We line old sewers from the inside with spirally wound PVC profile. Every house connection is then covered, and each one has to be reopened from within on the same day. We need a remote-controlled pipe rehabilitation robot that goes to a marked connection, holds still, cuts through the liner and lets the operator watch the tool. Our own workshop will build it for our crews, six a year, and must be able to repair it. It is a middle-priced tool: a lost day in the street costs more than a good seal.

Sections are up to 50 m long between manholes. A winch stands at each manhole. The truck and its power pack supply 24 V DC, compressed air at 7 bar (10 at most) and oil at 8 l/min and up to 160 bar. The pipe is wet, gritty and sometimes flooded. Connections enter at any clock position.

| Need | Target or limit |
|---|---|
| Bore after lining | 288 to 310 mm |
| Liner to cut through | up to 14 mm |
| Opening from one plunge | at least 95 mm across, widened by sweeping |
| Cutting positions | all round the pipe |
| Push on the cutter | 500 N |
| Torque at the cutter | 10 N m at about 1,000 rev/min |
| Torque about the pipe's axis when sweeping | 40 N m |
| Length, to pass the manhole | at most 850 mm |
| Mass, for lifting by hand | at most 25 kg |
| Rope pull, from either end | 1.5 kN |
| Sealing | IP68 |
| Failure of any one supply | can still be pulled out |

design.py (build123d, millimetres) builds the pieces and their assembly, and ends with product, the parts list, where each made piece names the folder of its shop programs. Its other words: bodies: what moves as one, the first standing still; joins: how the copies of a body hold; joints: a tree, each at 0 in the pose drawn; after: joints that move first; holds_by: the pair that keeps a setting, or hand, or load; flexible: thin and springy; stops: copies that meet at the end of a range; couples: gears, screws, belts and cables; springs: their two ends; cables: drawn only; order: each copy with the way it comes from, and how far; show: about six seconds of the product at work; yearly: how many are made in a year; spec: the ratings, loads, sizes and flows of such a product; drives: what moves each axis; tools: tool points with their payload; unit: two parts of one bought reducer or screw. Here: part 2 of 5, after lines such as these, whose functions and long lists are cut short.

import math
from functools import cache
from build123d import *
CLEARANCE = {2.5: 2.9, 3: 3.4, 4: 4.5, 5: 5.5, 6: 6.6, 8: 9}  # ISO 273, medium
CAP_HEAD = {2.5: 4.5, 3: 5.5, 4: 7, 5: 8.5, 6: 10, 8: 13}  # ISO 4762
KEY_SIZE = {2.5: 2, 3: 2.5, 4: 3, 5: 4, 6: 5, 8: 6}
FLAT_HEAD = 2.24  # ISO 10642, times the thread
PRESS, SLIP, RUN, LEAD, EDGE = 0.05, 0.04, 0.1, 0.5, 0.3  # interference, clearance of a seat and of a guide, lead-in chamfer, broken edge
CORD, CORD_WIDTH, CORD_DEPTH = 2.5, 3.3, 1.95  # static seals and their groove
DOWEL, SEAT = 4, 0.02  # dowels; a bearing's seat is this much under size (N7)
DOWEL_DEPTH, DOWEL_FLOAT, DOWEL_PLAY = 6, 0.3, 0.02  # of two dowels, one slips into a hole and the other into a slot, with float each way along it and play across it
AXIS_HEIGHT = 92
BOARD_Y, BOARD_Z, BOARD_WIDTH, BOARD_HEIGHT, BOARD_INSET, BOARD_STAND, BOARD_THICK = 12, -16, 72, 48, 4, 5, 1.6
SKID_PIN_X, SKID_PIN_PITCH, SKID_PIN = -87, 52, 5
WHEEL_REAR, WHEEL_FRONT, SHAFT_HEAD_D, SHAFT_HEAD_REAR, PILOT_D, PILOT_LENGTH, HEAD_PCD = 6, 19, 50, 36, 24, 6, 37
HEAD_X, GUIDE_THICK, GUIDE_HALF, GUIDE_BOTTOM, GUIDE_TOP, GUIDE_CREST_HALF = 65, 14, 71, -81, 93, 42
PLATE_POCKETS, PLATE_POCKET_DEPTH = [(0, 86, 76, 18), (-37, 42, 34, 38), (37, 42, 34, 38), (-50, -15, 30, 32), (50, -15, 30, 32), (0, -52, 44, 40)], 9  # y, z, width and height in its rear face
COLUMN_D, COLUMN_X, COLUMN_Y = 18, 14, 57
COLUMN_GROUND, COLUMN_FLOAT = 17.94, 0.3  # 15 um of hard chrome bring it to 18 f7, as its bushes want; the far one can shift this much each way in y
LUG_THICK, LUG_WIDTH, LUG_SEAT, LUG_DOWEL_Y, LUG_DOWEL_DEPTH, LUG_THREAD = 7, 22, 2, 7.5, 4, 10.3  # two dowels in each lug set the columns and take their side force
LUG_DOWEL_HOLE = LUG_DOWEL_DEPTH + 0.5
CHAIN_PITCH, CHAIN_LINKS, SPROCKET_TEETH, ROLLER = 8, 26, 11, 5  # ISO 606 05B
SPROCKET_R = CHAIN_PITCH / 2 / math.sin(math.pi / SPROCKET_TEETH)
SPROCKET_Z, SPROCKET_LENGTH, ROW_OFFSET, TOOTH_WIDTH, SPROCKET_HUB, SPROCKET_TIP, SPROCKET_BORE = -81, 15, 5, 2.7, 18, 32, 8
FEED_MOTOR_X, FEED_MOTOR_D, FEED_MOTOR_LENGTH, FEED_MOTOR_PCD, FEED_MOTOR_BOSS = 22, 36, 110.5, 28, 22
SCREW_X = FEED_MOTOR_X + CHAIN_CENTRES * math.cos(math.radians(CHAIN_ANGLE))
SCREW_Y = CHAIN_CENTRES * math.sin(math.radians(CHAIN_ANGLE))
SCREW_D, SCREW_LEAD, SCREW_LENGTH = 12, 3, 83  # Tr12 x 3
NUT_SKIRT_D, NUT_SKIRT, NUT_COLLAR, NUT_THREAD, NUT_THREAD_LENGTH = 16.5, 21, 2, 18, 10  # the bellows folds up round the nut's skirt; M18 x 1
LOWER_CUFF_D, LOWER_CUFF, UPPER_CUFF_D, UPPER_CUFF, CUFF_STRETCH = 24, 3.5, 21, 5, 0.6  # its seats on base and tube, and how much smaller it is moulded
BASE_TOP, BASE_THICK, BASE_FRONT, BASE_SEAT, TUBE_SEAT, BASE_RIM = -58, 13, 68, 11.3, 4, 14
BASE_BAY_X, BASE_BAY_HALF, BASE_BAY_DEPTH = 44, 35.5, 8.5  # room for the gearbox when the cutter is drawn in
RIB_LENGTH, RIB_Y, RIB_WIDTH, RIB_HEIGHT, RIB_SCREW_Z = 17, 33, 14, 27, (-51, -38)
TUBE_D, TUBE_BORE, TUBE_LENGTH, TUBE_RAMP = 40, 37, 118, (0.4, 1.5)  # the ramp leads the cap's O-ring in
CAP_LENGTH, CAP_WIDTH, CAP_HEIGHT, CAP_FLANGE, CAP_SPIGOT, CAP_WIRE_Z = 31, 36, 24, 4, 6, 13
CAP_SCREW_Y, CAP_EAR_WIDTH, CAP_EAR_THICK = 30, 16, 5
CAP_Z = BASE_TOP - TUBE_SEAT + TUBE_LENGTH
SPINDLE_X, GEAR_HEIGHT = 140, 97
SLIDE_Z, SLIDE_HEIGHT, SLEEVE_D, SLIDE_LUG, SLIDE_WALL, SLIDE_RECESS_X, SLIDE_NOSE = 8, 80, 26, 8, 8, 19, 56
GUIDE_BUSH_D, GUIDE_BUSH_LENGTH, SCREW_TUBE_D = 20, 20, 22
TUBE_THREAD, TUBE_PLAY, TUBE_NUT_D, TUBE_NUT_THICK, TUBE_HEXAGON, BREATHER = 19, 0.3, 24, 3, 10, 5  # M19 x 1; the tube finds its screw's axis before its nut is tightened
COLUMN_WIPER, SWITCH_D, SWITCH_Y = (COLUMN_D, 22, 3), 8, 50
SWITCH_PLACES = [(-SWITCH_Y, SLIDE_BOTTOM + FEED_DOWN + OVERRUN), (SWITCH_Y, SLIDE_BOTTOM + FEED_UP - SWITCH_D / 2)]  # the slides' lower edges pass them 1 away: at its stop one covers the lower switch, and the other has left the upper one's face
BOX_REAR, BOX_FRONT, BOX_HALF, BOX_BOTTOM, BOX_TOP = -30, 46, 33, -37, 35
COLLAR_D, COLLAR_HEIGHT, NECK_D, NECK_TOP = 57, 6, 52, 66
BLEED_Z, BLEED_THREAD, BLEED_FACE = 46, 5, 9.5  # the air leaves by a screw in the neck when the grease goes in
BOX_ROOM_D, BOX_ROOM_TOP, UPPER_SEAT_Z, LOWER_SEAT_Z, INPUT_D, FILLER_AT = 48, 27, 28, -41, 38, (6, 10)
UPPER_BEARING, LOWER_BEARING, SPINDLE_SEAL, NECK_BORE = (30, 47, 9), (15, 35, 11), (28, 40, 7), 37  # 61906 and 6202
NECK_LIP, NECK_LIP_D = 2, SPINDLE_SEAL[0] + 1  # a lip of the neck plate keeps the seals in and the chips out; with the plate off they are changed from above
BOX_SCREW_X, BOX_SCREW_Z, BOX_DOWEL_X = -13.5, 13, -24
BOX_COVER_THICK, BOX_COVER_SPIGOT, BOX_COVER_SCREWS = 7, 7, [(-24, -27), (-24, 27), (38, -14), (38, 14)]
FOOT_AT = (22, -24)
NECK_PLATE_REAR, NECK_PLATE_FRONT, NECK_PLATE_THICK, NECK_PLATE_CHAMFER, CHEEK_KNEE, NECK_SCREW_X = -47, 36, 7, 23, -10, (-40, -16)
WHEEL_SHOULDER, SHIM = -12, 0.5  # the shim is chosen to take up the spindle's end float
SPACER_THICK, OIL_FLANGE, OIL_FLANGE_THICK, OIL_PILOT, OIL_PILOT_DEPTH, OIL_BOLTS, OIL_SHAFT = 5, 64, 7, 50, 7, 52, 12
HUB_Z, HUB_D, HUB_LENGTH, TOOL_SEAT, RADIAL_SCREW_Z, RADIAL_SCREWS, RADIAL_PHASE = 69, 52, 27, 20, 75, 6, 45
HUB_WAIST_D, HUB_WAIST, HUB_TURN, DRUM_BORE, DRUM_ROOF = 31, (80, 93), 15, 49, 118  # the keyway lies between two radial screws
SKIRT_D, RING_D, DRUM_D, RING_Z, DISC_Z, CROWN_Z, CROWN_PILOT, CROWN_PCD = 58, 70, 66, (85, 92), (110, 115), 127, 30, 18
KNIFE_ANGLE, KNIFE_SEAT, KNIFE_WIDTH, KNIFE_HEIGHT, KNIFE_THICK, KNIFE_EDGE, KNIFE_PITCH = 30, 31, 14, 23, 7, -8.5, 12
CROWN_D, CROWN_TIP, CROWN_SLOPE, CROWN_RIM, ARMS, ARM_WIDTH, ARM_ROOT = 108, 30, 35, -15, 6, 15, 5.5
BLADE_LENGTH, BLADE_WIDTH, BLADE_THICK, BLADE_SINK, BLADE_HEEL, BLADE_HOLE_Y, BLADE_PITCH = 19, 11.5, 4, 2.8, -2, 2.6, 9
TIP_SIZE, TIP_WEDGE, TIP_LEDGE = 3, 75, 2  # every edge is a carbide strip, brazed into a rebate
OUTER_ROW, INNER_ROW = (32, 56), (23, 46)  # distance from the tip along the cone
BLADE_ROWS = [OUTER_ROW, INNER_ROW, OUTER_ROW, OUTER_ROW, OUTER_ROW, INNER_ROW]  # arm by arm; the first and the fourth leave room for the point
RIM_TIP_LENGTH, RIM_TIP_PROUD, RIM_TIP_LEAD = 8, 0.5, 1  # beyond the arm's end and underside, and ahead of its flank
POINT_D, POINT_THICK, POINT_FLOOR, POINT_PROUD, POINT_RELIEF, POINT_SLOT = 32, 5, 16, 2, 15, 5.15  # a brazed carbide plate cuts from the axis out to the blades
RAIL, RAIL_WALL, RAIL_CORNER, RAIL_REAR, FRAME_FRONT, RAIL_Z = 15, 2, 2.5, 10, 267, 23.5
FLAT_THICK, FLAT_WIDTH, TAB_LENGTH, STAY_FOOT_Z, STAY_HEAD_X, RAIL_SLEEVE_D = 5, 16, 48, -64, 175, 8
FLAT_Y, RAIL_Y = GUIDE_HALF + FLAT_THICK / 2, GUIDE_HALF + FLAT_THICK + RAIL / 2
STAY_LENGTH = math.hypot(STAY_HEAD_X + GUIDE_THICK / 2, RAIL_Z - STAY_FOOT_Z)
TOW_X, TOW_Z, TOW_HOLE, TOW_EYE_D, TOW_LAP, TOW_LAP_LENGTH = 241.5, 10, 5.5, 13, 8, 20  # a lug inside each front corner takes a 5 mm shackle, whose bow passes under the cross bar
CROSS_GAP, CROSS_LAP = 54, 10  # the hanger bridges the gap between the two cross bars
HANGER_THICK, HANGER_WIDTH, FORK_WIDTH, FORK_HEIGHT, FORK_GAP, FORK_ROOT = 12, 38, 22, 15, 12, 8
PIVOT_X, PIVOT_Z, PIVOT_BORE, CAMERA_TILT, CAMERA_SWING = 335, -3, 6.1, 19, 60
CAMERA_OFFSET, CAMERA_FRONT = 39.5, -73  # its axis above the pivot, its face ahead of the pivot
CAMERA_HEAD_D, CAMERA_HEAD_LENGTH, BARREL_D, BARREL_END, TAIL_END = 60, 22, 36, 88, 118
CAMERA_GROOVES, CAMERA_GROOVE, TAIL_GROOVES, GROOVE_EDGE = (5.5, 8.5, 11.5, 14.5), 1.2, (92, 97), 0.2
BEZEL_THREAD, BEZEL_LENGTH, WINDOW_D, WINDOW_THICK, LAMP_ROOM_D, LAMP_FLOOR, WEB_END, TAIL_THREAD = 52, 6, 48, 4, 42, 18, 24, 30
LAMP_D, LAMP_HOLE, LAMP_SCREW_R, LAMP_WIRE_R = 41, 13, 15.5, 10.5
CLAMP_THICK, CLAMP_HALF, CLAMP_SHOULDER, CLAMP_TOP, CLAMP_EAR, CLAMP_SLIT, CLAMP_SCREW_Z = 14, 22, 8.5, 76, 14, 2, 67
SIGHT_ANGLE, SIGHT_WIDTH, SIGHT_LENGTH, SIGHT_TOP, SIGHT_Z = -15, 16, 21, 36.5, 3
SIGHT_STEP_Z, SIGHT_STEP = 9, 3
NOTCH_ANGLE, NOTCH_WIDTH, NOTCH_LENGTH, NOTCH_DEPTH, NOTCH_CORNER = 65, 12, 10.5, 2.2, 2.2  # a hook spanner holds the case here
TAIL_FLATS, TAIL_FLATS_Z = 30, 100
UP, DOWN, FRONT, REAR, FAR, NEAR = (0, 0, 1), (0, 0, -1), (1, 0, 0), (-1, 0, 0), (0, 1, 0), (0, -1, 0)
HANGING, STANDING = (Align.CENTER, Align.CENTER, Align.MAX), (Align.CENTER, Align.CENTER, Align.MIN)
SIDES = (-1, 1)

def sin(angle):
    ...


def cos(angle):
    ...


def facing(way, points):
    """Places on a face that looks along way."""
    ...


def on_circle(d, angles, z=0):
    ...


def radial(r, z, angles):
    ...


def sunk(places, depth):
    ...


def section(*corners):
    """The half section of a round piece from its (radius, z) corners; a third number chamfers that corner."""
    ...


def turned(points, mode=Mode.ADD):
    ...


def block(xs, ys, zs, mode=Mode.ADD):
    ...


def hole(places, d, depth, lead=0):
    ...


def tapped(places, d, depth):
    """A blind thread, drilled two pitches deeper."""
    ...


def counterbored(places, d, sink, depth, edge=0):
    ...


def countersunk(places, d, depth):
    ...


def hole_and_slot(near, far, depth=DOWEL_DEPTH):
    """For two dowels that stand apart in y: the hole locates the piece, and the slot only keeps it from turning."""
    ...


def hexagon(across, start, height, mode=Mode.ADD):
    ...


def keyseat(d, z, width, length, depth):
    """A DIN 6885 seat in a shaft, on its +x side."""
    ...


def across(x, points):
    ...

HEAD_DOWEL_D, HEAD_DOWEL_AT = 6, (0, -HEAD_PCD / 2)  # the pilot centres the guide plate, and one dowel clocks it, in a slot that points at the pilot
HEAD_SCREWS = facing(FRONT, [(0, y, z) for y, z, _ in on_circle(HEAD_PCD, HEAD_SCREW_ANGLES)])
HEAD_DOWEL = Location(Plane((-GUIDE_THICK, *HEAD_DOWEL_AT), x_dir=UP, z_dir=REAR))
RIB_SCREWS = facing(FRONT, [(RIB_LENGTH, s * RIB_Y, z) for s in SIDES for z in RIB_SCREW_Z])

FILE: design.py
CAP_SCREWS = facing(FRONT, [(0, s * CAP_SCREW_Y, CAP_Z + CAP_WIRE_Z) for s in SIDES])
LUG_SCREW = Pos(-GUIDE_THICK / 2 - COLUMN_X, 0, LUG_THICK)
LUG_DOWELS = facing(UP, [(-GUIDE_THICK / 2 - COLUMN_X, s * LUG_DOWEL_Y, 0) for s in SIDES])
BASE_DOWELS = [(0, s * RIB_Y, BASE_TOP - BASE_THICK / 2) for s in SIDES]
LUGS = [Pos(COLUMN_X, s * COLUMN_Y, z) * Rot(turn, 0, 0) for z, turn in ((GUIDE_BOTTOM, 180), (GUIDE_TOP, 0)) for s in SIDES]
NEAR_LUGS, FAR_LUGS = LUGS[::2], LUGS[1::2]
LUG_THREADS, LUG_DOWEL_HOLES = sunk([lug * LUG_SCREW for lug in LUGS], LUG_THICK), [lug * dowel for lug in LUGS for dowel in LUG_DOWELS]
FRAME_BOLTS = [place for z in (RAIL_Z, STAY_FOOT_Z) for s in SIDES for place in facing((0, s, 0), [(-GUIDE_THICK / 2, s * GUIDE_HALF, z)])]
HEAD_SCREW_SINK = 6.5
COLUMN_LENGTH = GUIDE_TOP - GUIDE_BOTTOM + 2 * LUG_SEAT
COLUMN_SECTION = section((0, 0), (COLUMN_GROUND / 2, 0, LEAD), (COLUMN_GROUND / 2, COLUMN_LENGTH, LEAD), (0, COLUMN_LENGTH))
FEED_MOTOR_HOLES = on_circle(FEED_MOTOR_PCD, (45, 135, 225, 315))
FEED_SEAL, SCREW_BEARING = (8, 16, 5), (8, 22, 11)  # 30/8, two rows in angular contact
SCREW_SEAT_D = SCREW_BEARING[1] - SEAT / 2


def make_guide_plate():
    with BuildPart() as plate:
        with BuildSketch(Plane.YZ) as outline:
            with Locations((0, (GUIDE_TOP + GUIDE_BOTTOM) / 2)):
                Rectangle(2 * GUIDE_HALF, GUIDE_TOP - GUIDE_BOTTOM)
            chamfer(outline.vertices(), 3)
            with Locations((0, GUIDE_TOP)):
                Rectangle(2 * GUIDE_CREST_HALF, 2 * LUG_THICK)
            fillet([v for v in outline.vertices() if abs(v.X) == GUIDE_CREST_HALF], 3.2)
        extrude(amount=-GUIDE_THICK)
        hole(facing(REAR, [(-GUIDE_THICK, 0, 0)]), PILOT_D, PILOT_LENGTH + 0.5, LEAD)
        counterbored(HEAD_SCREWS, 6, HEAD_SCREW_SINK, GUIDE_THICK)
        with BuildSketch(Plane(HEAD_DOWEL)):
            SlotCenterToCenter(2 * DOWEL_FLOAT, HEAD_DOWEL_D + DOWEL_PLAY)
        extrude(amount=-DOWEL_DEPTH, mode=Mode.SUBTRACT)
        hole(sunk(RIB_SCREWS, RIB_LENGTH), 6, GUIDE_THICK)
        hole(CAP_SCREWS, 5, GUIDE_THICK)
        hole(facing(REAR, [(-GUIDE_THICK, 0, CAP_Z + CAP_WIRE_Z)]), 12, GUIDE_THICK, LEAD)
        hole(facing(REAR, across(-GUIDE_THICK, SWITCH_PLACES)), SWITCH_D, GUIDE_THICK)
        tapped(LUG_THREADS, 5, LUG_THREAD)
        hole(LUG_DOWEL_HOLES + facing(FRONT, BASE_DOWELS), DOWEL, 7)
        tapped(FRAME_BOLTS, 6, 13)
        with BuildSketch(Plane.YZ.offset(-GUIDE_THICK)):
            for y, z, width, height in PLATE_POCKETS:
                with Locations((y, z)):
                    RectangleRounded(width, height, 8.5)
        extrude(amount=PLATE_POCKET_DEPTH, mode=Mode.SUBTRACT)
    return plate.part


def lug_blank():
    """A column's lug, but for its seat."""
    with BuildSketch(mode=Mode.PRIVATE) as outline:
        Circle(LUG_WIDTH / 2)
        Rectangle(COLUMN_X + GUIDE_THICK, LUG_WIDTH, align=(Align.MAX, Align.CENTER))
    extrude(outline.sketch, LUG_THICK)
    hole(facing(UP, [(0, 0, LUG_THICK)]), CLEARANCE[6], LUG_THICK)
    countersunk([LUG_SCREW], 5, LUG_THICK)
    hole_and_slot(*[dowel * Rot(180, 0, 0) for dowel in LUG_DOWELS], LUG_DOWEL_HOLE)


def make_column_lug():
    with BuildPart() as lug:
        lug_blank()
        hole(facing(DOWN, [(0, 0, 0)]), COLUMN_D, LUG_SEAT, 0.3)
    return lug.part


def make_slotted_lug():
    """Its oblong seat holds the far column in x, and lets it take the bushes' spacing in y"""
    with BuildPart() as lug:
        lug_blank()
        with BuildSketch():
            SlotCenterToCenter(2 * COLUMN_FLOAT, COLUMN_D, rotation=90)
        extrude(amount=LUG_SEAT, mode=Mode.SUBTRACT)
        chamfer(lug.faces().sort_by(Axis.Z)[0].inner_wires().sort_by(SortBy.LENGTH)[-1].edges(), 0.3)
    return lug.part


def make_column():
    with BuildPart() as column:
        turned(COLUMN_SECTION)
        tapped(facing(UP, [(0, 0, COLUMN_LENGTH)]) + facing(DOWN, [(0, 0, 0)]), 6, 13)
    return column.part


def make_screw_base():
    """Its origin is in its top face, against the guide plate."""
    rib_edge, ear = RIB_Y + RIB_WIDTH / 2, SCREW_Y + BASE_RIM
    with BuildPart() as base:
        with BuildSketch() as outline:
            Rectangle(BASE_FRONT, 2 * rib_edge, align=(Align.MIN, Align.CENTER))
            with Locations((BASE_FRONT, 0)):
                Rectangle(BASE_FRONT - SCREW_X + BASE_RIM, 2 * ear, align=(Align.MAX, Align.CENTER))
            fillet([v for v in outline.vertices() if v.X > 0], 10)
        extrude(amount=-BASE_THICK)
        for side in SIDES:
            block((0, RIB_LENGTH), (side * (rib_edge - RIB_WIDTH), side * rib_edge), (0, RIB_HEIGHT))
        with BuildSketch():
            with Locations((BASE_BAY_X, 0)):
                RectangleRounded(BASE_FRONT, 2 * BASE_BAY_HALF, 3.2, align=(Align.MIN, Align.CENTER))
        extrude(amount=-BASE_BAY_DEPTH, mode=Mode.SUBTRACT)
        hole(facing(UP, [(FEED_MOTOR_X, 0, 0)]), TUBE_D + PRESS, TUBE_SEAT, 0.3)
        hole(facing(UP, [(FEED_MOTOR_X, 0, -TUBE_SEAT)]), FEED_MOTOR_BOSS, 2.7, 0.3)
        hole(facing(DOWN, [(FEED_MOTOR_X, 0, -BASE_THICK)]), FEED_SEAL[1], FEED_SEAL[2], LEAD)
        hole(facing(DOWN, [(FEED_MOTOR_X, 0, -BASE_THICK)]), 10, BASE_THICK)
        countersunk(facing(DOWN, [(FEED_MOTOR_X + x, y, -BASE_THICK) for x, y, _ in FEED_MOTOR_HOLES]), 3, BASE_THICK)
        hole_and_slot(*[Pos(0, 0, -BASE_TOP) * dowel for dowel in facing(REAR, BASE_DOWELS)])
        seats = facing(UP, [(SCREW_X, s * SCREW_Y, 0) for s in SIDES])
        with Locations(*seats):
            Cylinder(LOWER_CUFF_D / 2, LOWER_CUFF, align=STANDING)
        hole(sunk(seats, -LOWER_CUFF), SCREW_SEAT_D, LOWER_CUFF + BASE_SEAT, 0.3)
        hole(seats, 17, BASE_THICK)
        counterbored([Pos(0, 0, -BASE_TOP) * screw for screw in RIB_SCREWS], 6, HEAD_SCREW_SINK, RIB_LENGTH)
    return base.part


def sprocket_section(rows):
    teeth = [point for z in rows for point in ((SPROCKET_HUB / 2, z - TOOTH_WIDTH / 2), (SPROCKET_TIP / 2, z - TOOTH_WIDTH / 2, 0.5), (SPROCKET_TIP / 2, z + TOOTH_WIDTH / 2, 0.5), (SPROCKET_HUB / 2, z + TOOTH_WIDTH / 2))]
    end = SPROCKET_LENGTH / 2
    return section((SPROCKET_BORE / 2, -end, 0.3), (SPROCKET_HUB / 2, -end, 0.5), *teeth, (SPROCKET_HUB / 2, end, 0.5), (SPROCKET_BORE / 2, end, 0.3))


SCREW_SPROCKET_SECTION, MOTOR_SPROCKET_SECTION = sprocket_section([-ROW_OFFSET]), sprocket_section([-ROW_OFFSET, ROW_OFFSET])


def make_sprocket(half_section):
    """A tooth gap and the set screw lie on +x."""
    seat, wrap = ROLLER / 2 + 0.15, 55
    end = (SPROCKET_R - seat * cos(wrap), seat * sin(wrap))
    tip = (end[0] + 4 * sin(wrap), end[1] + 4 * cos(wrap))
    with BuildPart() as sprocket:
        turned(half_section)
        with BuildSketch(mode=Mode.PRIVATE) as gap:
            with BuildLine():
                ThreePointArc(end, (SPROCKET_R - seat, 0), (end[0], -end[1]))
                Polyline(end, tip, (SPROCKET_TIP, 0), (tip[0], -tip[1]), (end[0], -end[1]))
            make_face()
        with BuildSketch():
            with PolarLocations(0, SPROCKET_TEETH):
                add(gap.sketch)
        extrude(amount=SPROCKET_LENGTH, both=True, mode=Mode.SUBTRACT)
        hole(radial(SPROCKET_HUB / 2, 0, [0]), 4, SPROCKET_HUB / 2)
    return sprocket.part


def make_screw_sprocket():
    return make_sprocket(SCREW_SPROCKET_SECTION)


def make_motor_sprocket():
    return make_sprocket(MOTOR_SPROCKET_SECTION)


MOTOR_TUBE_SECTION = section((TUBE_BORE / 2, 0), (TUBE_D / 2, 0, 0.3), (TUBE_D / 2, TUBE_LENGTH), (TUBE_BORE / 2 + TUBE_RAMP[0], TUBE_LENGTH), (TUBE_BORE / 2, TUBE_LENGTH - TUBE_RAMP[1]))


def make_motor_tube():
    """Turned inside and out. The cap holds it down in its seat in the base, where retaining compound seals it."""
    with BuildPart() as tube:
        turned(MOTOR_TUBE_SECTION)
    return tube.part


CAP_GROOVE_D, CAP_GROOVE_WIDTH = 34.5, 2  # O-ring 34.5 x 1.5


def make_motor_cap():
    """Its origin is on the motor's axis, where it sits on the tube."""
    with BuildPart() as cap:
        groove = (-CAP_SPIGOT + CAP_GROOVE_WIDTH) / 2, (-CAP_SPIGOT - CAP_GROOVE_WIDTH) / 2
        spigot = TUBE_BORE / 2 - 0.05
        turned(section((0, -CAP_SPIGOT), (spigot, -CAP_SPIGOT, LEAD), (spigot, groove[1]), (CAP_GROOVE_D / 2, groove[1]), (CAP_GROOVE_D / 2, groove[0]), (spigot, groove[0]), (spigot, 0), (0, 0)))
        with BuildSketch():
            Circle(TUBE_D / 2)
        extrude(amount=CAP_FLANGE)
        block((-FEED_MOTOR_X, CAP_LENGTH - FEED_MOTOR_X), (-CAP_WIDTH / 2, CAP_WIDTH / 2), (0, CAP_HEIGHT))
        with BuildSketch(Plane((-FEED_MOTOR_X, 0, CAP_WIRE_Z), x_dir=FAR, z_dir=FRONT)):
            SlotCenterToCenter(2 * CAP_SCREW_Y, CAP_EAR_WIDTH)
        extrude(amount=CAP_EAR_THICK)
        fillet([edge for edge in cap.edges().filter_by(Axis.Z) if abs(edge.center().X + FEED_MOTOR_X - CAP_EAR_THICK) < 0.01], 3.2)
        hole(facing(DOWN, [(0, 0, -CAP_SPIGOT)]), 28, CAP_SPIGOT + 1)
        hole(facing(DOWN, [(-4, 0, -CAP_SPIGOT)]), 19, CAP_SPIGOT + CAP_HEIGHT - 4)
        hole(facing(REAR, [(-FEED_MOTOR_X, 0, CAP_WIRE_Z)]), 8, 12)
        hole(facing(REAR, [(-FEED_MOTOR_X, s * CAP_SCREW_Y, CAP_WIRE_Z) for s in SIDES]), CLEARANCE[5], CAP_EAR_THICK)
    return cap.part


# ---- Carriage
SLIDE_DX, SLIDE_INNER = SPINDLE_X - HEAD_X - COLUMN_X, COLUMN_Y - BOX_HALF  # the spindle and the gearbox's side, from the column
SLIDE_DZ = AXIS_HEIGHT + SLIDE_Z - GEAR_HEIGHT
SLIDE_TUBE = (SCREW_X - COLUMN_X, COLUMN_Y - SCREW_Y)
# The screw tube's heights are from the slide's underside.
TUBE_END, TUBE_SHOULDER, BELLOWS_TOP = NUT_SKIRT + NUT_COLLAR, SLIDE_HEIGHT - SLIDE_LUG, NUT_SKIRT + UPPER_CUFF
TUBE_THREAD_END, TUBE_SOCKET_END = TUBE_END + NUT_THREAD_LENGTH + 2, TUBE_END + NUT_THREAD_LENGTH + 5
TUBE_CEILING, TUBE_TOP, TUBE_CREST = SCREW_LENGTH + 1, SCREW_LENGTH + 3, SCREW_LENGTH + 7
SCREW_TUBE_SECTION = section((NUT_THREAD / 2, TUBE_END), (UPPER_CUFF_D / 2, TUBE_END), (UPPER_CUFF_D / 2, BELLOWS_TOP), (SCREW_TUBE_D / 2, BELLOWS_TOP), (SCREW_TUBE_D / 2, TUBE_SHOULDER),
                             (TUBE_THREAD / 2, TUBE_SHOULDER), (TUBE_THREAD / 2, TUBE_TOP, 0.6), (0.6 * TUBE_HEXAGON, TUBE_TOP), (0.6 * TUBE_HEXAGON, TUBE_CREST), (0, TUBE_CREST), (0, TUBE_CEILING),
                             (SCREW_D / 2 + 0.5, TUBE_CEILING), (SCREW_D / 2 + 0.5, TUBE_SOCKET_END), (NUT_THREAD / 2 - 0.5, TUBE_SOCKET_END), (NUT_THREAD / 2 - 0.5, TUBE_THREAD_END), (NUT_THREAD / 2, TUBE_THREAD_END))


def make_slide():
    """The near one, about the middle of its column. Its lug holds the screw tube; below that it is open for the bellows."""
    wall, half, r = SLIDE_INNER - SLIDE_WALL, SLIDE_HEIGHT / 2, SLEEVE_D / 2
    with BuildPart() as slide:
        with BuildSketch() as outline:
            Circle(r)
            Polygon((6, -9), (25, -12), (41, -12), (49, -4), (SLIDE_NOSE, wall), (SLIDE_NOSE, SLIDE_INNER), (6, SLIDE_INNER), (6, r), (-r, r), (-r, 0), align=None)  # the square corner passes the limit switch
            fillet([v for v in outline.vertices() if 0 < v.X < r and abs(v.Y) < r + 0.01], 8.5)
        extrude(amount=half, both=True)
        with BuildSketch(Plane.XZ.offset(-wall)):
            with Locations((SLIDE_RECESS_X, half - SLIDE_LUG)):
                RectangleRounded(SLIDE_NOSE, SLIDE_HEIGHT, 3.2, align=(Align.MIN, Align.MAX))
        extrude(amount=SLIDE_NOSE, mode=Mode.SUBTRACT)
        ends = facing(UP, [(0, 0, half)]) + facing(DOWN, [(0, 0, -half)])
        hole(ends, *COLUMN_WIPER[1:], 0.3)
        hole(sunk(ends, COLUMN_WIPER[2]), GUIDE_BUSH_D, half, LEAD)
        hole(facing(UP, [(*SLIDE_TUBE, half)]), TUBE_THREAD + TUBE_PLAY, SLIDE_LUG)
        tapped(facing(UP, [(SLIDE_DX + x, SLIDE_INNER - SLIDE_WALL / 2, half) for x in NECK_SCREW_X]), 4, 9)
        hole(facing(FAR, [(SLIDE_DX + BOX_SCREW_X, SLIDE_INNER, s * BOX_SCREW_Z) for s in SIDES]), CLEARANCE[6], SLIDE_WALL)
        hole(facing(FAR, [(SLIDE_DX + BOX_DOWEL_X, SLIDE_INNER, 0)]), DOWEL, 5.5)
    return slide.part


def make_far_slide():
    with BuildPart() as slide:
        add(mirror(make_slide(), Plane.XZ, mode=Mode.PRIVATE))
    return slide.part


def make_screw_tube():
    """It is turned by its hexagon to set the lead nut, which is locked in its lower end."""
    with BuildPart() as tube:
        turned(SCREW_TUBE_SECTION)
        with BuildSketch(Plane.XY.offset(TUBE_TOP)):
            Circle(TUBE_THREAD / 2)
            RegularPolygon(TUBE_HEXAGON / 2, 6, major_radius=False, mode=Mode.SUBTRACT)
        extrude(amount=TUBE_CREST - TUBE_TOP, mode=Mode.SUBTRACT)
        hole(facing(UP, [(0, 0, TUBE_CREST)]), BREATHER, TUBE_CREST - TUBE_CEILING)  # with the breather out, the screw is greased here
    return tube.part


CHEEK_BOTTOM, NECK_SCREW_GRIP = SLIDE_HEIGHT / 2 + SLIDE_DZ - NECK_TOP, 18
NECK_SCREWS = facing(UP, [(x, s * (BOX_HALF + SLIDE_WALL / 2), 0) for s in SIDES for x in NECK_SCREW_X])


def make_neck_plate():
    """Its origin is on the spindle, in its top face."""
    half, shoulder = BOX_HALF + SLIDE_WALL + 1, NECK_PLATE_FRONT - NECK_PLATE_CHAMFER
    with BuildPart() as plate:
        with BuildSketch() as outline:
            with Locations(((NECK_PLATE_FRONT + NECK_PLATE_REAR) / 2, 0)):
                Rectangle(NECK_PLATE_FRONT - NECK_PLATE_REAR, 2 * half)
            chamfer(outline.vertices().group_by(Axis.X)[-1], NECK_PLATE_CHAMFER)
            with Locations((NECK_PLATE_REAR, 0)):  # room for the feed motor
                RectangleRounded(2 * (HEAD_X + FEED_MOTOR_X + TUBE_D / 2 + 1.5 - SPINDLE_X - NECK_PLATE_REAR), TUBE_D + 4, 9, mode=Mode.SUBTRACT)
        extrude(amount=-NECK_PLATE_THICK)
        with BuildSketch(Plane.XZ.offset(BOX_HALF - 2), Plane.XZ.offset(-half)):
            Polygon((NECK_PLATE_REAR, 0), (NECK_PLATE_REAR, CHEEK_BOTTOM), (CHEEK_KNEE, CHEEK_BOTTOM), (shoulder, -NECK_PLATE_THICK - 5), (shoulder, 0), align=None)
        extrude(amount=half - BOX_HALF + 2)
        hole(facing(DOWN, [(0, 0, -NECK_PLATE_THICK)]), NECK_D, NECK_PLATE_THICK - NECK_LIP, LEAD)
        hole(facing(UP, [(0, 0, 0)]), NECK_LIP_D, NECK_LIP)
        hole(facing(UP, [(HEAD_X + SCREW_X - SPINDLE_X, s * SCREW_Y, 0) for s in SIDES]), TUBE_NUT_D + 5, -CHEEK_BOTTOM)  # room for the spanner of the tubes' nuts
        counterbored(NECK_SCREWS, 4, -CHEEK_BOTTOM - NECK_SCREW_GRIP, -CHEEK_BOTTOM)
    return plate.part


OIL_SCREWS = [(s * OIL_BOLTS / 2, t * OIL_BOLTS / 2) for t in SIDES for s in SIDES]
COVER_GROOVE_D, COVER_GROOVE_WIDTH = 45, 2.6  # O-ring 45 x 2
UPPER_SEAT_D, UPPER_SEAT_TOP = UPPER_BEARING[1] + SLIP, UPPER_SEAT_Z + UPPER_BEARING[2]  # the bearing slides in with the spindle, on retaining compound
NECK_END = NECK_TOP - NECK_LIP - 0.2
SEALS_Z = NECK_END - SPINDLE_SEAL[2]  # where the two seals stand back to back
BLEED = facing(FRONT, [(NECK_D / 2 - 0.6, 0, BLEED_Z)])[0]
FILLER = facing(FAR, [(FILLER_AT[0], BOX_HALF, FILLER_AT[1])])[0]  # fluid grease goes in here, and drains with the head rolled over


def make_gearbox():
    with BuildPart() as box:
        block((BOX_REAR, BOX_FRONT), (-BOX_HALF, BOX_HALF), (BOX_BOTTOM, BOX_TOP))
        turned(section((0, BOX_TOP), (COLLAR_D / 2, BOX_TOP), (COLLAR_D / 2, BOX_TOP + COLLAR_HEIGHT), ((NECK_D - SLIP) / 2, BOX_TOP + COLLAR_HEIGHT), ((NECK_D - SLIP) / 2, NECK_END, LEAD), (0, NECK_END)))
        below = facing(DOWN, [(0, 0, BOX_BOTTOM)])
        hole(below, BOX_ROOM_D, BOX_ROOM_TOP - BOX_BOTTOM, 1)
        hole(facing(DOWN, [(0, 0, BOX_ROOM_TOP)]), UPPER_SEAT_D, UPPER_SEAT_TOP - BOX_ROOM_TOP, 0.4)
        above = facing(UP, [(0, 0, NECK_END)])
        hole(above, SPINDLE_SEAL[1], 2 * SPINDLE_SEAL[2], 1)
        hole(above, NECK_BORE, NECK_END - UPPER_SEAT_TOP)
        hole(sunk([BLEED], -1), BLEED_FACE, 1)
        hole([BLEED], BLEED_THREAD, NECK_D / 2 - UPPER_BEARING[0] / 2)
        hole([FILLER], 8, BOX_HALF - 20)  # M8 x 1
        hole(facing(FRONT, [(BOX_FRONT, 0, 0)]), OIL_PILOT + 3, COVER_GROOVE_WIDTH, 0.3)  # O-ring 50 x 2
        hole(facing(FRONT, [(BOX_FRONT, 0, 0)]), OIL_PILOT, OIL_PILOT_DEPTH)
        hole(facing(FRONT, [(BOX_FRONT, 0, 0)]), INPUT_D, BOX_FRONT - 12)
        tapped(facing(FRONT, across(BOX_FRONT, OIL_SCREWS)), 6, 15)
        tapped(facing(DOWN, [(*at, BOX_BOTTOM) for at in BOX_COVER_SCREWS]), 5, 11)
        for side in SIDES:
            tapped(facing((0, side, 0), [(BOX_SCREW_X, side * BOX_HALF, SLIDE_DZ + t * BOX_SCREW_Z) for t in SIDES]), 6, 8.5)
            hole(facing((0, side, 0), [(BOX_DOWEL_X, side * BOX_HALF, SLIDE_DZ)]), DOWEL, 8)
    return box.part


def make_gearbox_cover():
    """Its origin is on the spindle, in the joint face."""
    spigot, groove = (BOX_ROOM_D - SLIP) / 2, ((BOX_COVER_SPIGOT - COVER_GROOVE_WIDTH) / 2, (BOX_COVER_SPIGOT + COVER_GROOVE_WIDTH) / 2)
    with BuildPart() as cover:
        block((BOX_REAR, BOX_FRONT), (-BOX_HALF, BOX_HALF), (-BOX_COVER_THICK, 0))
        turned(section((0, 0), (spigot, 0), (spigot, groove[0]), (COVER_GROOVE_D / 2, groove[0]), (COVER_GROOVE_D / 2, groove[1]), (spigot, groove[1]), (spigot, BOX_COVER_SPIGOT, LEAD), (0, BOX_COVER_SPIGOT)))
        hole(facing(UP, [(0, 0, BOX_COVER_SPIGOT)]), LOWER_BEARING[1] - SEAT, LOWER_BEARING[2], LEAD)
        hole(facing(UP, [(0, 0, BOX_COVER_SPIGOT)]), 25, LOWER_BEARING[2] + 0.5)
        countersunk(facing(DOWN, [(*at, -BOX_COVER_THICK) for at in BOX_COVER_SCREWS]), 5, BOX_COVER_THICK)
        hole(facing(UP, [(*FOOT_AT, 0)]), 5, BOX_COVER_THICK)
    return cover.part


def make_motor_spacer():
    with BuildPart() as spacer:
        with BuildSketch():
            RectangleRounded(2 * BOX_HALF, 2 * BOX_TOP - 2, 2)
            Circle(OIL_PILOT / 2 + 0.25, mode=Mode.SUBTRACT)
            with Locations(*OIL_SCREWS):
                Circle(CLEARANCE[6] / 2, mode=Mode.SUBTRACT)
        extrude(amount=SPACER_THICK)
    return spacer.part


# ---- Cutter
SPINDLE_TOP, SPINDLE_THREAD, SPINDLE_FILLET = HUB_Z + HUB_LENGTH - 1, 13, 1

LOWER_SEAT_R, UPPER_SEAT_R, TRACK_R, TOOL_SEAT_R = LOWER_BEARING[0] / 2, (UPPER_BEARING[0] + 0.01) / 2, (SPINDLE_SEAL[0] - SLIP) / 2, (TOOL_SEAT - 0.02) / 2  # 30 k5; the bearing passes free over the seals' track
SPINDLE_LEAD_D, SPINDLE_LEAD = 25.2, 3  # the seals' lead-in, DIN 3760
SPINDLE_SECTION = section((0, LOWER_SEAT_Z), (LOWER_SEAT_R, LOWER_SEAT_Z, LEAD), (LOWER_SEAT_R, WHEEL_SHOULDER), (10, WHEEL_SHOULDER), (10, UPPER_SEAT_Z - 8), (17, UPPER_SEAT_Z - 2), (17, UPPER_SEAT_Z),
                          (UPPER_SEAT_R, UPPER_SEAT_Z), (UPPER_SEAT_R, UPPER_SEAT_TOP), (TRACK_R, UPPER_SEAT_TOP + 1), (TRACK_R, HUB_Z - SPINDLE_LEAD), (SPINDLE_LEAD_D / 2, HUB_Z), (TOOL_SEAT_R, HUB_Z),
                          (TOOL_SEAT_R, SPINDLE_TOP, LEAD), (0, SPINDLE_TOP))
BEVEL_KEY, HUB_KEY = (5, 12, 5, 3), (6, 18, 6, 3.5)
BEVEL_KEY_Z, HUB_KEY_Z, HUB_KEYWAY = WHEEL_SHOULDER - 9, HUB_Z + 15, TOOL_SEAT / 2 + 2.8  # the hub's key lies clear of the shoulder, where bending is greatest
HUB_R, HUB_TOP = (HUB_D - RUN) / 2, HUB_Z + HUB_LENGTH
HUB_SECTION = section((TOOL_SEAT / 2, HUB_Z, SPINDLE_FILLET), (HUB_R, HUB_Z, 0.5), (HUB_R, HUB_WAIST[0]), (HUB_WAIST_D / 2, HUB_WAIST[0]), (HUB_WAIST_D / 2, HUB_WAIST[1]), (HUB_R, HUB_WAIST[1]),
                      (HUB_R, HUB_TOP, LEAD), (TOOL_SEAT / 2, HUB_TOP, 0.3))
RADIAL_ANGLES = [RADIAL_PHASE + 360 * k / RADIAL_SCREWS for k in range(RADIAL_SCREWS)]
HUB_SCREWS = radial(HUB_D / 2, RADIAL_SCREW_Z, [angle - HUB_TURN for angle in RADIAL_ANGLES])
DRUM_SECTION = section((HUB_D / 2, HUB_Z - 1, LEAD), (SKIRT_D / 2, HUB_Z - 1, 0.5), (SKIRT_D / 2, RING_Z[0]), (RING_D / 2, RING_Z[0], 0.5), (RING_D / 2, RING_Z[1], 0.5), (DRUM_D / 2, RING_Z[1]),
                       (DRUM_D / 2, DISC_Z[0]), (RING_D / 2, DISC_Z[0], 0.5), (RING_D / 2, DISC_Z[1]), ((CROWN_PILOT - SLIP) / 2, CROWN_Z - 2.5), ((CROWN_PILOT - SLIP) / 2, CROWN_Z, 0.3), (0, CROWN_Z),
                       (0, DRUM_ROOF), (DRUM_BORE / 2, DRUM_ROOF, 2), (DRUM_BORE / 2, HUB_TOP), (HUB_D / 2, HUB_TOP))
CROWN_SCREW_ANGLES, CROWN_DOWEL_ANGLE = (0, 120, 240), 60
KNIFE_ANGLES = (KNIFE_ANGLE, KNIFE_ANGLE + 180)
KNIVES = radial(KNIFE_SEAT, RING_Z[1] + 0.5 + KNIFE_HEIGHT / 2, KNIFE_ANGLES)  # they reach up between the crown's arms
KNIFE_HOLES = [(s * KNIFE_PITCH / 2, 1.5, 0) for s in SIDES]
CROWN_SECTION = section((0, 0), (CROWN_PILOT / 2, 0), (CROWN_PILOT / 2, -2), (CROWN_D / 2 - 9, CROWN_RIM), (CROWN_D / 2, CROWN_RIM),
                        (CROWN_D / 2, CROWN_TIP - CROWN_D / 2 * math.tan(math.radians(CROWN_SLOPE))), (0, CROWN_TIP))
BLADES = [Rot(0, 0, 360 * arm / ARMS) * Pos(0, 0, CROWN_TIP) * Rot(0, CROWN_SLOPE, 0) * Pos(s, 0, -BLADE_SINK) for arm in range(ARMS) for s in BLADE_ROWS[arm]]
BLADE_HOLES = [(s * BLADE_PITCH / 2, BLADE_HOLE_Y, 0) for s in SIDES]
BLADE_TIP = Pos(0, BLADE_HEEL + BLADE_WIDTH - TIP_SIZE, BLADE_THICK - TIP_SIZE)  # the corner of the rebate
KNIFE_TIP = Pos(0, KNIFE_EDGE + TIP_SIZE, KNIFE_THICK - TIP_SIZE) * Rot(0, 0, 180)
RIM_TIP = Location(Plane((CROWN_D / 2 + RIM_TIP_PROUD - TIP_SIZE, ARM_WIDTH / 2 + RIM_TIP_LEAD - TIP_SIZE, CROWN_RIM - RIM_TIP_PROUD + RIM_TIP_LENGTH / 2), x_dir=DOWN, z_dir=FRONT))
RIM_ANGLES = [360 * arm / ARMS for arm in range(ARMS) if BLADE_ROWS[arm] == INNER_ROW]
RIM_TIPS = [Rot(0, 0, angle) * RIM_TIP for angle in RIM_ANGLES]


def make_spindle():
    with BuildPart() as spindle:
        turned(SPINDLE_SECTION)
        fillet(spindle.edges().filter_by(GeomType.CIRCLE).filter_by_position(Axis.Z, HUB_Z, HUB_Z).sort_by(SortBy.RADIUS)[0], SPINDLE_FILLET)
        keyseat(LOWER_BEARING[0], BEVEL_KEY_Z, *BEVEL_KEY[:2], BEVEL_KEY[3])
        keyseat(TOOL_SEAT, HUB_KEY_Z, *HUB_KEY[:2], HUB_KEY[3])
        tapped(facing(UP, [(0, 0, SPINDLE_TOP)]), 8, SPINDLE_THREAD)
    return spindle.part


def make_cutter_hub():
    with BuildPart() as hub:
        turned(HUB_SECTION)
        block((0, HUB_KEYWAY), (-HUB_KEY[0] / 2, HUB_KEY[0] / 2), (HUB_Z, HUB_TOP), Mode.SUBTRACT)
        tapped(HUB_SCREWS, 5, 9)
    return hub.part


def make_cutter_drum():
    with BuildPart() as drum:
        turned(DRUM_SECTION)
        hole(radial(SKIRT_D / 2, RADIAL_SCREW_Z, RADIAL_ANGLES), CLEARANCE[5], 8)
        hole(facing(UP, on_circle(CROWN_PCD, CROWN_SCREW_ANGLES, CROWN_Z)), CLEARANCE[5], CROWN_Z - DRUM_ROOF)
        hole(facing(UP, on_circle(CROWN_PCD, [CROWN_DOWEL_ANGLE], CROWN_Z)), DOWEL, 6.5)
        with Locations(*radial(KNIFE_SEAT, RING_Z[1], KNIFE_ANGLES)):
            Box(CROWN_Z - RING_Z[1], DRUM_D, RING_D, align=(Align.MIN, Align.CENTER, Align.MIN), mode=Mode.SUBTRACT)
        hole([knife * Pos(at) for knife in KNIVES for at in KNIFE_HOLES], 3, KNIFE_SEAT - DRUM_BORE / 2 + 1)
    return drum.part


def make_crown():
    with BuildPart() as crown:
        turned(CROWN_SECTION)
        with BuildSketch() as star:
            with PolarLocations(0, ARMS // 2, angular_range=180):
                Rectangle(CROWN_D + 10, ARM_WIDTH)
            fillet([v for v in star.vertices() if math.hypot(v.X, v.Y) < CROWN_D / 4], ARM_ROOT)
        extrude(amount=CROWN_D / 2, both=True, mode=Mode.INTERSECT)
        tapped(facing(DOWN, on_circle(CROWN_PCD, CROWN_SCREW_ANGLES)), 5, 9.5)
        hole(facing(DOWN, on_circle(CROWN_PCD, [CROWN_DOWEL_ANGLE])), DOWEL, 7)
        with BuildSketch(*[Plane(blade) for blade in BLADES]):
            with Locations((0, BLADE_HEEL)):
                RectangleRounded(BLADE_LENGTH + 0.2, BLADE_WIDTH + 2.2, 2.2, align=(Align.CENTER, Align.MIN))
        extrude(amount=2 * BLADE_THICK, mode=Mode.SUBTRACT)
        tapped([blade * Pos(at) for blade in BLADES for at in BLADE_HOLES], 3, 5)
        block((-POINT_D, POINT_D), (-POINT_SLOT / 2, POINT_SLOT / 2), (POINT_FLOOR, CROWN_TIP), Mode.SUBTRACT)
        with Locations(*RIM_TIPS):
            Box(2 * RIM_TIP_LENGTH, TIP_SIZE, TIP_SIZE, align=(Align.CENTER, Align.MIN, Align.MIN), mode=Mode.SUBTRACT)
    return crown.part


def make_blade():
    """Its tip cuts toward +y."""
    with BuildPart() as blade:
        with BuildSketch() as outline:
            with Locations((0, BLADE_HEEL)):
                Rectangle(BLADE_LENGTH, BLADE_WIDTH - TIP_SIZE + TIP_LEDGE, align=(Align.CENTER, Align.MIN))
            fillet(outline.vertices().group_by(Axis.Y)[0], 2.5)
        extrude(amount=BLADE_THICK)
        with Locations(BLADE_TIP):
            Box(BLADE_LENGTH, TIP_SIZE, TIP_SIZE, align=(Align.CENTER, Align.MIN, Align.MIN), mode=Mode.SUBTRACT)
        countersunk(sunk(facing(UP, BLADE_HOLES), -BLADE_THICK), 3, BLADE_THICK)
    return blade.part


def make_side_knife():
    """Its tip cuts toward -y."""
    with BuildPart() as knife:
        block((-KNIFE_HEIGHT / 2, KNIFE_HEIGHT / 2), (KNIFE_EDGE + TIP_SIZE - TIP_LEDGE, KNIFE_WIDTH / 2), (0, KNIFE_THICK))
        with Locations(KNIFE_TIP):
            Box(KNIFE_HEIGHT, TIP_SIZE, TIP_SIZE, align=(Align.CENTER, Align.MIN, Align.MIN), mode=Mode.SUBTRACT)
        countersunk(sunk(facing(UP, KNIFE_HOLES), -KNIFE_THICK), 3, KNIFE_THICK)
    return knife.part


# ---- Camera frame
def square_tube(start, end, mitres):
    """Along x; a mitred end is longest at -y."""
    with BuildSketch(Plane.YZ.offset(start - RAIL), mode=Mode.PRIVATE) as tube:
        RectangleRounded(RAIL, RAIL, RAIL_CORNER)
        RectangleRounded(RAIL - 2 * RAIL_WALL, RAIL - 2 * RAIL_WALL, RAIL_CORNER - RAIL_WALL, mode=Mode.SUBTRACT)
    extrude(tube.sketch, end - start + 2 * RAIL)
    split(bisect_by=Plane((start, 0, 0), z_dir=(1, -mitres[0], 0)))
    split(bisect_by=Plane((end, 0, 0), z_dir=(-1, -mitres[1], 0)))


RAIL_LENGTH = FRAME_FRONT - RAIL / 2 - RAIL_REAR  # along its middle line
STAY_HOLE = facing(NEAR, [(STAY_HEAD_X - RAIL_REAR, -RAIL / 2, 0)])


def make_rail():
    with BuildPart() as rail:
        square_tube(0, RAIL_LENGTH, (0, 1))
        hole(STAY_HOLE, CLEARANCE[5], RAIL)
        hole(STAY_HOLE, RAIL_SLEEVE_D + 0.2, RAIL / 2)
    return rail.part


RAIL_SLEEVE_SECTION = section((CLEARANCE[5] / 2, 0), (RAIL_SLEEVE_D / 2, 0, 0.3), (RAIL_SLEEVE_D / 2, RAIL - RAIL_WALL), (CLEARANCE[5] / 2, RAIL - RAIL_WALL))


def make_rail_sleeve():
    """It carries the stay screw's force across the hollow rail."""
    with BuildPart() as sleeve:
        turned(RAIL_SLEEVE_SECTION)
    return sleeve.part


def make_cross_bar():
    with BuildPart() as bar:
        square_tube(CROSS_GAP / 2, RAIL_Y, (0, 1))
    return bar.part


def make_rail_tab():
    with BuildPart() as tab:
        with BuildSketch():
            with Locations((TAB_LENGTH / 2 - GUIDE_THICK / 2, 0)):
                RectangleRounded(TAB_LENGTH, FLAT_WIDTH + 4, 3)
            Circle(CLEARANCE[6] / 2, mode=Mode.SUBTRACT)
        extrude(amount=FLAT_THICK / 2, both=True)
    return tab.part


def make_tow_lug():
    """About its hole. It is lapped on the rail's inner face, ahead of all that the cutter sweeps."""
    under, r = RAIL_Z - RAIL / 2 - TOW_Z, TOW_EYE_D / 2
    with BuildPart() as lug:
        with BuildSketch() as outline:
            Polygon((r, -r), (r, under + TOW_LAP), (r - TOW_LAP_LENGTH, under + TOW_LAP), (r - TOW_LAP_LENGTH, under - 3), (-r / 2, -r), align=None)
            fillet(outline.vertices().group_by(Axis.Y)[0], r - 0.5)
            Circle(TOW_HOLE / 2, mode=Mode.SUBTRACT)
        extrude(amount=FLAT_THICK / 2, both=True)
    return lug.part


def make_stay():
    with BuildPart() as stay:
        with BuildSketch():
            with Locations((STAY_LENGTH / 2, 0)):
                RectangleRounded(STAY_LENGTH + FLAT_WIDTH, FLAT_WIDTH, 5)
            Circle(CLEARANCE[6] / 2, mode=Mode.SUBTRACT)
            with Locations((STAY_LENGTH, 0)):
                Circle(CLEARANCE[5] / 2, mode=Mode.SUBTRACT)
        extrude(amount=FLAT_THICK / 2, both=True)
    return stay.part


FORK_LENGTH = PIVOT_X - FRAME_FRONT - HANGER_THICK
# The camera's head rests on the hanger's front edge.
HANGER_TOP = (CAMERA_OFFSET - CAMERA_HEAD_D / 2) / cos(CAMERA_TILT) + FORK_LENGTH * math.tan(math.radians(CAMERA_TILT))
HANGER_BOTTOM, HANGER_KNEE = -FORK_HEIGHT / 2 - 1.5, RAIL_Z - RAIL / 2 - PIVOT_Z - 5
# The edge of the clamp's shoulder ends its swing on the fork's sloping end.
SHOULDER_R, SHOULDER_ANGLE = math.hypot(CLAMP_SHOULDER, CLAMP_THICK / 2), math.degrees(math.atan2(CLAMP_SHOULDER, CLAMP_THICK / 2))
FORK_SLOPE = SHOULDER_ANGLE - CAMERA_TILT - CAMERA_SWING + math.degrees(math.acos(FORK_HEIGHT / 2 / SHOULDER_R))


def make_hanger():
    reach = CROSS_GAP / 2 + CROSS_LAP
    half = [(FORK_WIDTH / 2 + 2, HANGER_BOTTOM), (HANGER_WIDTH / 2, HANGER_KNEE), (reach, HANGER_KNEE + 3), (reach, HANGER_TOP)]
    with BuildPart() as hanger:
        with BuildSketch() as outline:
            Polygon(*half, *[(-y, z) for y, z in half[::-1]], align=None)
            fillet(outline.vertices(), 2)
        extrude(amount=HANGER_THICK)
    return hanger.part


def make_fork():
    """About the pivot."""
    half = FORK_HEIGHT / 2
    toe, crest = [half * (1 + s * sin(FORK_SLOPE)) / cos(FORK_SLOPE) for s in (1, -1)]
    with BuildPart() as fork:
        with BuildSketch(Plane.XZ) as outline:
            Polygon((-FORK_LENGTH, -half), (toe, -half), (crest, half), (-FORK_LENGTH, half), align=None)
            fillet(outline.vertices().group_by(Axis.Y)[-1].sort_by(Axis.X)[-1], half)
            fillet(outline.vertices().sort_by(Axis.X)[-1], 1)
            Circle(CLEARANCE[6] / 2, mode=Mode.SUBTRACT)
        extrude(amount=FORK_WIDTH / 2, both=True)
        with BuildSketch():
            SlotOverall(2 * (FORK_LENGTH - FORK_ROOT), FORK_GAP)
        extrude(amount=half, both=True, mode=Mode.SUBTRACT)
    return fork.part


# ---- Camera; round pieces lie along z, from the front face toward the tail
WINDOW_SEAT = BEZEL_LENGTH + WINDOW_THICK + 0.85
TAIL_RING, TAIL_RING_Z = 28, BARREL_END - 3.6


def grooved(r, starts, width, depth, *edge):
    """With an edge, both lips are chamfered by it."""
    return [point for z in starts for point in ((r, z, *edge), (r - depth, z), (r - depth, z + width), (r, z + width, *edge))]


CAMERA_SECTION = section(
    (BEZEL_THREAD / 2, 0, EDGE), (CAMERA_HEAD_D / 2, 0, 1), *grooved(CAMERA_HEAD_D / 2, CAMERA_GROOVES, CAMERA_GROOVE, 1.5, GROOVE_EDGE), (CAMERA_HEAD_D / 2, CAMERA_HEAD_LENGTH, 1), ((BARREL_D - SLIP) / 2, CAMERA_HEAD_LENGTH),
    ((BARREL_D - SLIP) / 2, BARREL_END, LEAD), (15.5, BARREL_END, 0.4), (15.5, BARREL_END - 6), (TAIL_THREAD / 2, BARREL_END - 6), (TAIL_THREAD / 2, BARREL_END - 12), (15.2, BARREL_END - 12), (15.2, BARREL_END - 14.5),
    (13.5, BARREL_END - 14.5), (13.5, WEB_END), (0, WEB_END), (0, LAMP_FLOOR), (LAMP_ROOM_D / 2, LAMP_FLOOR), (LAMP_ROOM_D / 2, WINDOW_SEAT), (WINDOW_D / 2 + 0.1, WINDOW_SEAT),
    (WINDOW_D / 2 + 0.1, BEZEL_LENGTH + 1.5), (BEZEL_THREAD / 2 + 0.2, BEZEL_LENGTH + 1.5), (BEZEL_THREAD / 2 + 0.2, BEZEL_LENGTH - 1), (BEZEL_THREAD / 2, BEZEL_LENGTH - 1))
BEZEL_SECTION = section((22, 0, 0.5), (BEZEL_THREAD / 2, 0, 0.6), (BEZEL_THREAD / 2, BEZEL_LENGTH, 0.6), (22, BEZEL_LENGTH))
TAIL_SECTION = section((11, BARREL_END - 12), (TAIL_THREAD / 2, BARREL_END - 12, 0.7), (TAIL_THREAD / 2, TAIL_RING_Z - 1.4), (TAIL_RING / 2, TAIL_RING_Z - 1.4), (TAIL_RING / 2, TAIL_RING_Z + 1.4), (15.45, TAIL_RING_Z + 1.4),  # O-ring 28 x 2
                       (15.45, BARREL_END), (BARREL_D / 2, BARREL_END, 0.5), *grooved(BARREL_D / 2, TAIL_GROOVES, 1.5, 1, GROOVE_EDGE), (BARREL_D / 2, TAIL_END - 16), (9.5, TAIL_END), (0, TAIL_END), (0, TAIL_END - 12), (11, TAIL_END - 12))
BEZEL_HOLES = facing(DOWN, on_circle(47.5, (0, 180)))  # for a pin spanner
LAMP_SCREWS = on_circle(2 * LAMP_SCREW_R, (0, 180))


def make_camera_case():
    """+x is up."""
    with BuildPart() as case:
        turned(CAMERA_SECTION)
        floor = Pos(0, 0, LAMP_FLOOR)
        hole([floor * at for at in facing(DOWN, [(0, 0, 0)])], 12, WEB_END - LAMP_FLOOR)  # S-mount, M12 x 0.5
        hole([floor * at for at in facing(DOWN, [(0, LAMP_WIRE_R, 0)])], 5, WEB_END - LAMP_FLOOR)
        tapped([floor * at for at in facing(DOWN, LAMP_SCREWS)], 2.5, 4)
        hole(radial(CAMERA_HEAD_D / 2, SIGHT_Z, [SIGHT_ANGLE]), 3, 5)
        with BuildSketch(Plane(radial(CAMERA_HEAD_D / 2, 0, [NOTCH_ANGLE])[0])):
            RectangleRounded(2 * NOTCH_LENGTH, NOTCH_WIDTH, NOTCH_CORNER)
        extrude(amount=-NOTCH_DEPTH, mode=Mode.SUBTRACT)
    return case.part


def make_bezel():
    with BuildPart() as bezel:
        turned(BEZEL_SECTION)
        hole(BEZEL_HOLES, 2, 3)
    return bezel.part


def make_camera_tail():
    with BuildPart() as tail:
        turned(TAIL_SECTION)
        hole(facing(UP, [(0, 0, TAIL_END)]), 10, 12)  # M10 x 1
        for side in SIDES:
            block((-BARREL_D / 2, BARREL_D / 2), (side * TAIL_FLATS / 2, side * BARREL_D), (TAIL_FLATS_Z, TAIL_END), Mode.SUBTRACT)
    return tail.part


def make_top_block():
    """Wear block on the camera's head; +x is outward."""
    with BuildPart() as top:
        with BuildSketch(Plane.XY.offset(-SIGHT_Z)):
            with Locations((SIGHT_TOP, 0)):
                Rectangle(SIGHT_TOP / 2, SIGHT_WIDTH, align=(Align.MAX, Align.CENTER))
            Circle(CAMERA_HEAD_D / 2, mode=Mode.SUBTRACT)
        extrude(amount=SIGHT_LENGTH)
        block((SIGHT_TOP - SIGHT_STEP, SIGHT_TOP), (-SIGHT_WIDTH / 2, SIGHT_WIDTH / 2), (SIGHT_STEP_Z, SIGHT_LENGTH), Mode.SUBTRACT)
        hole(radial(SIGHT_TOP, SIGHT_Z, [0]), CLEARANCE[3], 8)
    return top.part


def make_lamp_board():
    with BuildPart() as board:
        with BuildSketch():
            Circle(LAMP_D / 2)
            Circle(LAMP_HOLE / 2, mode=Mode.SUBTRACT)
            with Locations(*LAMP_SCREWS):
                Circle(1.35, mode=Mode.SUBTRACT)
        extrude(amount=BOARD_THICK)
    return board.part


def make_camera_clamp():
    """About the pivot; x runs along the camera."""
    with BuildPart() as clamp:
        with BuildSketch(Plane.YZ) as outline:
            foot, side, neck = FORK_WIDTH / 2, 13, CAMERA_OFFSET + 20
            half = [(foot, CLAMP_SHOULDER), (foot, 14), (CLAMP_HALF, CAMERA_OFFSET - side), (CLAMP_HALF, CAMERA_OFFSET + side - 2), (CLAMP_EAR, neck), (CLAMP_EAR, CLAMP_TOP)]
            Polygon(*half, *[(-y, z) for y, z in half[::-1]], align=None)
            fillet([v for v in outline.vertices() if v.Y in (14, neck)], 3.5)
            with Locations((0, CAMERA_OFFSET)):
                Circle(BARREL_D / 2, mode=Mode.SUBTRACT)
                Rectangle(CLAMP_SLIT, CLAMP_TOP, align=(Align.CENTER, Align.MIN), mode=Mode.SUBTRACT)
        extrude(amount=CLAMP_THICK / 2, both=True)
        with BuildSketch(Plane.XZ):
            Circle(CLAMP_THICK / 2)
            Rectangle(CLAMP_THICK, CLAMP_SHOULDER, align=(Align.CENTER, Align.MIN))
            Circle(PIVOT_BORE / 2, mode=Mode.SUBTRACT)
        extrude(amount=FORK_GAP / 2, both=True)
        hole(facing(NEAR, [(0, -CLAMP_EAR, CLAMP_SCREW_Z)]), CLEARANCE[5], CLAMP_EAR)
        hole(facing(FAR, [(0, CLAMP_EAR, CLAMP_SCREW_Z)]), 5, CLAMP_EAR)
    return clamp.part


# ---- Standard parts
BUTTON_HEAD = {3: (5.7, 1.65), 5: (9.5, 2.75), 6: (10.5, 3.3)}  # ISO 7380
SPANNER = {5: 8, 6: 10, 8: 13}


def shank(d, length):
    return [(0, -length), (d / 2, -length, d / 8)]


def make_cap_screw(d, length):
    with BuildPart() as screw:
        turned(section(*shank(d, length), (d / 2, 0), (CAP_HEAD[d] / 2, 0), (CAP_HEAD[d] / 2, d, d / 12), (0, d)))
        hexagon(KEY_SIZE[d], d / 2, d, Mode.SUBTRACT)
    return screw.part


def make_flat_screw(d, length):
    with BuildPart() as screw:
        turned(section(*shank(d, length), (d / 2, -d * (FLAT_HEAD - 1) / 2), (d * FLAT_HEAD / 2, 0), (0, 0)))
        hexagon(0.65 * d, -0.45 * d, d, Mode.SUBTRACT)
    return screw.part


def make_button_screw(d, length):
    head, height = BUTTON_HEAD[d]
    with BuildPart() as screw:
        with BuildSketch(Plane.XZ):
            with BuildLine():
                Polyline((0.4 * d, height), (0, height), *section(*shank(d, length), (d / 2, 0), (head / 2, 0), (head / 2, height / 7)))
                RadiusArc((0.4 * d, height), (head / 2, height / 7), d)
            make_face()
        revolve(axis=Axis.Z)
        hexagon(0.65 * d, height / 3, d, Mode.SUBTRACT)
    return screw.part


def make_hex_bolt(d, length):
    with BuildPart() as bolt:
        turned(section(*shank(d, length), (d / 2, 0), (0, 0)))
        hexagon(SPANNER[d], 0, 2 * d / 3)
    return bolt.part


def make_set_screw(d, length):
    with BuildPart() as screw:
        turned(section(*shank(d, length), (d / 2, 0), (0, 0)))
        hexagon(d / 2, -d / 2, d, Mode.SUBTRACT)
    return screw.part


def make_nut(d, height):
    with BuildPart() as nut:
        hexagon(SPANNER[d], 0, height)
        turned(section((d / 2, 0), (0.6 * SPANNER[d], 0, SPANNER[d] / 10), (0.6 * SPANNER[d], height, SPANNER[d] / 10), (d / 2, height)), Mode.INTERSECT)
    return nut.part


def make_lock_nut():
    with BuildPart() as nut:
        add(make_nut(6, 5.2))
        turned(section((3, 5.2), (4.7, 5.2), (4.7, 7, 0.7), (3, 7)))
    return nut.part


def make_ring(bore, outer, height):
    """Washers, plain bushes, flat gaskets and inner rings."""
    with BuildPart() as ring:
        turned(section((bore / 2, 0), (outer / 2, 0), (outer / 2, height), (bore / 2, height)))
    return ring.part


def make_disc(d, height, edge):
    """Dowels and the window."""
    with BuildPart() as disc:
        turned(section((0, 0), (d / 2, 0, edge), (d / 2, height, edge), (0, height)))
    return disc.part


def make_spring_pin(length):
    with BuildPart() as pin:
        turned(section((SKID_PIN / 2 - 1, 0), (SKID_PIN / 2, 0, 0.5), (SKID_PIN / 2, length, 0.5), (SKID_PIN / 2 - 1, length)))
        block((-0.3, 0.3), (0, SKID_PIN), (0, length), Mode.SUBTRACT)
    return pin.part


def make_key(width, length, height, _):
    """On the floor of its seat, long along x."""
    with BuildPart() as key:
        with BuildSketch():
            SlotOverall(length, width)
        extrude(amount=height)
    return key.part


def make_circlip(groove, thick, lug):
    with BuildPart() as clip:
        with BuildSketch():
            with Locations((0, lug / 10)):
                Circle(groove / 2 + 0.4 * lug)
            Rectangle(2 * lug, groove / 2 + 0.8 * lug, align=(Align.CENTER, Align.MAX))
            Circle(groove / 2 + lug, mode=Mode.INTERSECT)
            Circle(groove / 2, mode=Mode.SUBTRACT)
            Rectangle(1.8, groove + lug, align=(Align.CENTER, Align.MAX), mode=Mode.SUBTRACT)
        extrude(amount=thick)
    return clip.part


def make_o_ring(bore, cord):
    with BuildPart() as ring:
        Torus((bore + cord) / 2, cord / 2)
    return ring.part


def make_cord_seal(width, height, corner):
    """In its groove, under z = 0."""
    with BuildPart() as seal:
        with BuildSketch(Plane.XY.offset(CORD / 2 - CORD_DEPTH), mode=Mode.PRIVATE) as line:
            RectangleRounded(width, height, corner)
        path = line.sketch.face().outer_wire()
        with BuildSketch(Plane(path @ 0, z_dir=path % 0)):
            Circle(CORD / 2)
        sweep(path=path)
    return seal.part


def make_lip_seal(bore, outer, width):
    """Its air side is at z = 0."""
    r, room = bore / 2, (outer - bore) / 2
    outline = [(0.93, 0), (1, 0.1), (1, 0.9), (0.93, 1), (0.74, 1), (0.74, 0.28), (0.34, 0.28), (0.34, 0.95), (0.22, 0.95), (0, 0.72), (0.2, 0.28), (0.2, 0)]
    with BuildPart() as seal:
        turned([(r + a * room, b * width) for a, b in outline])
    return seal.part


def race(bore, outer):
    return round(bore + 0.32 * (outer - bore), 1)


def make_inner_ring(bore, outer, width):
    return make_ring(bore, race(bore, outer), width)


def make_outer_ring(bore, outer, width):
    inner, rim = race(bore, outer) / 2 + 0.05, outer / 2 - 0.14 * (outer - bore)
    with BuildPart() as ring:
        turned(section((inner, 0.3), (rim, 0.3), (rim, 0), (outer / 2, 0), (outer / 2, width), (rim, width), (rim, width - 0.3), (inner, width - 0.3)))
    return ring.part
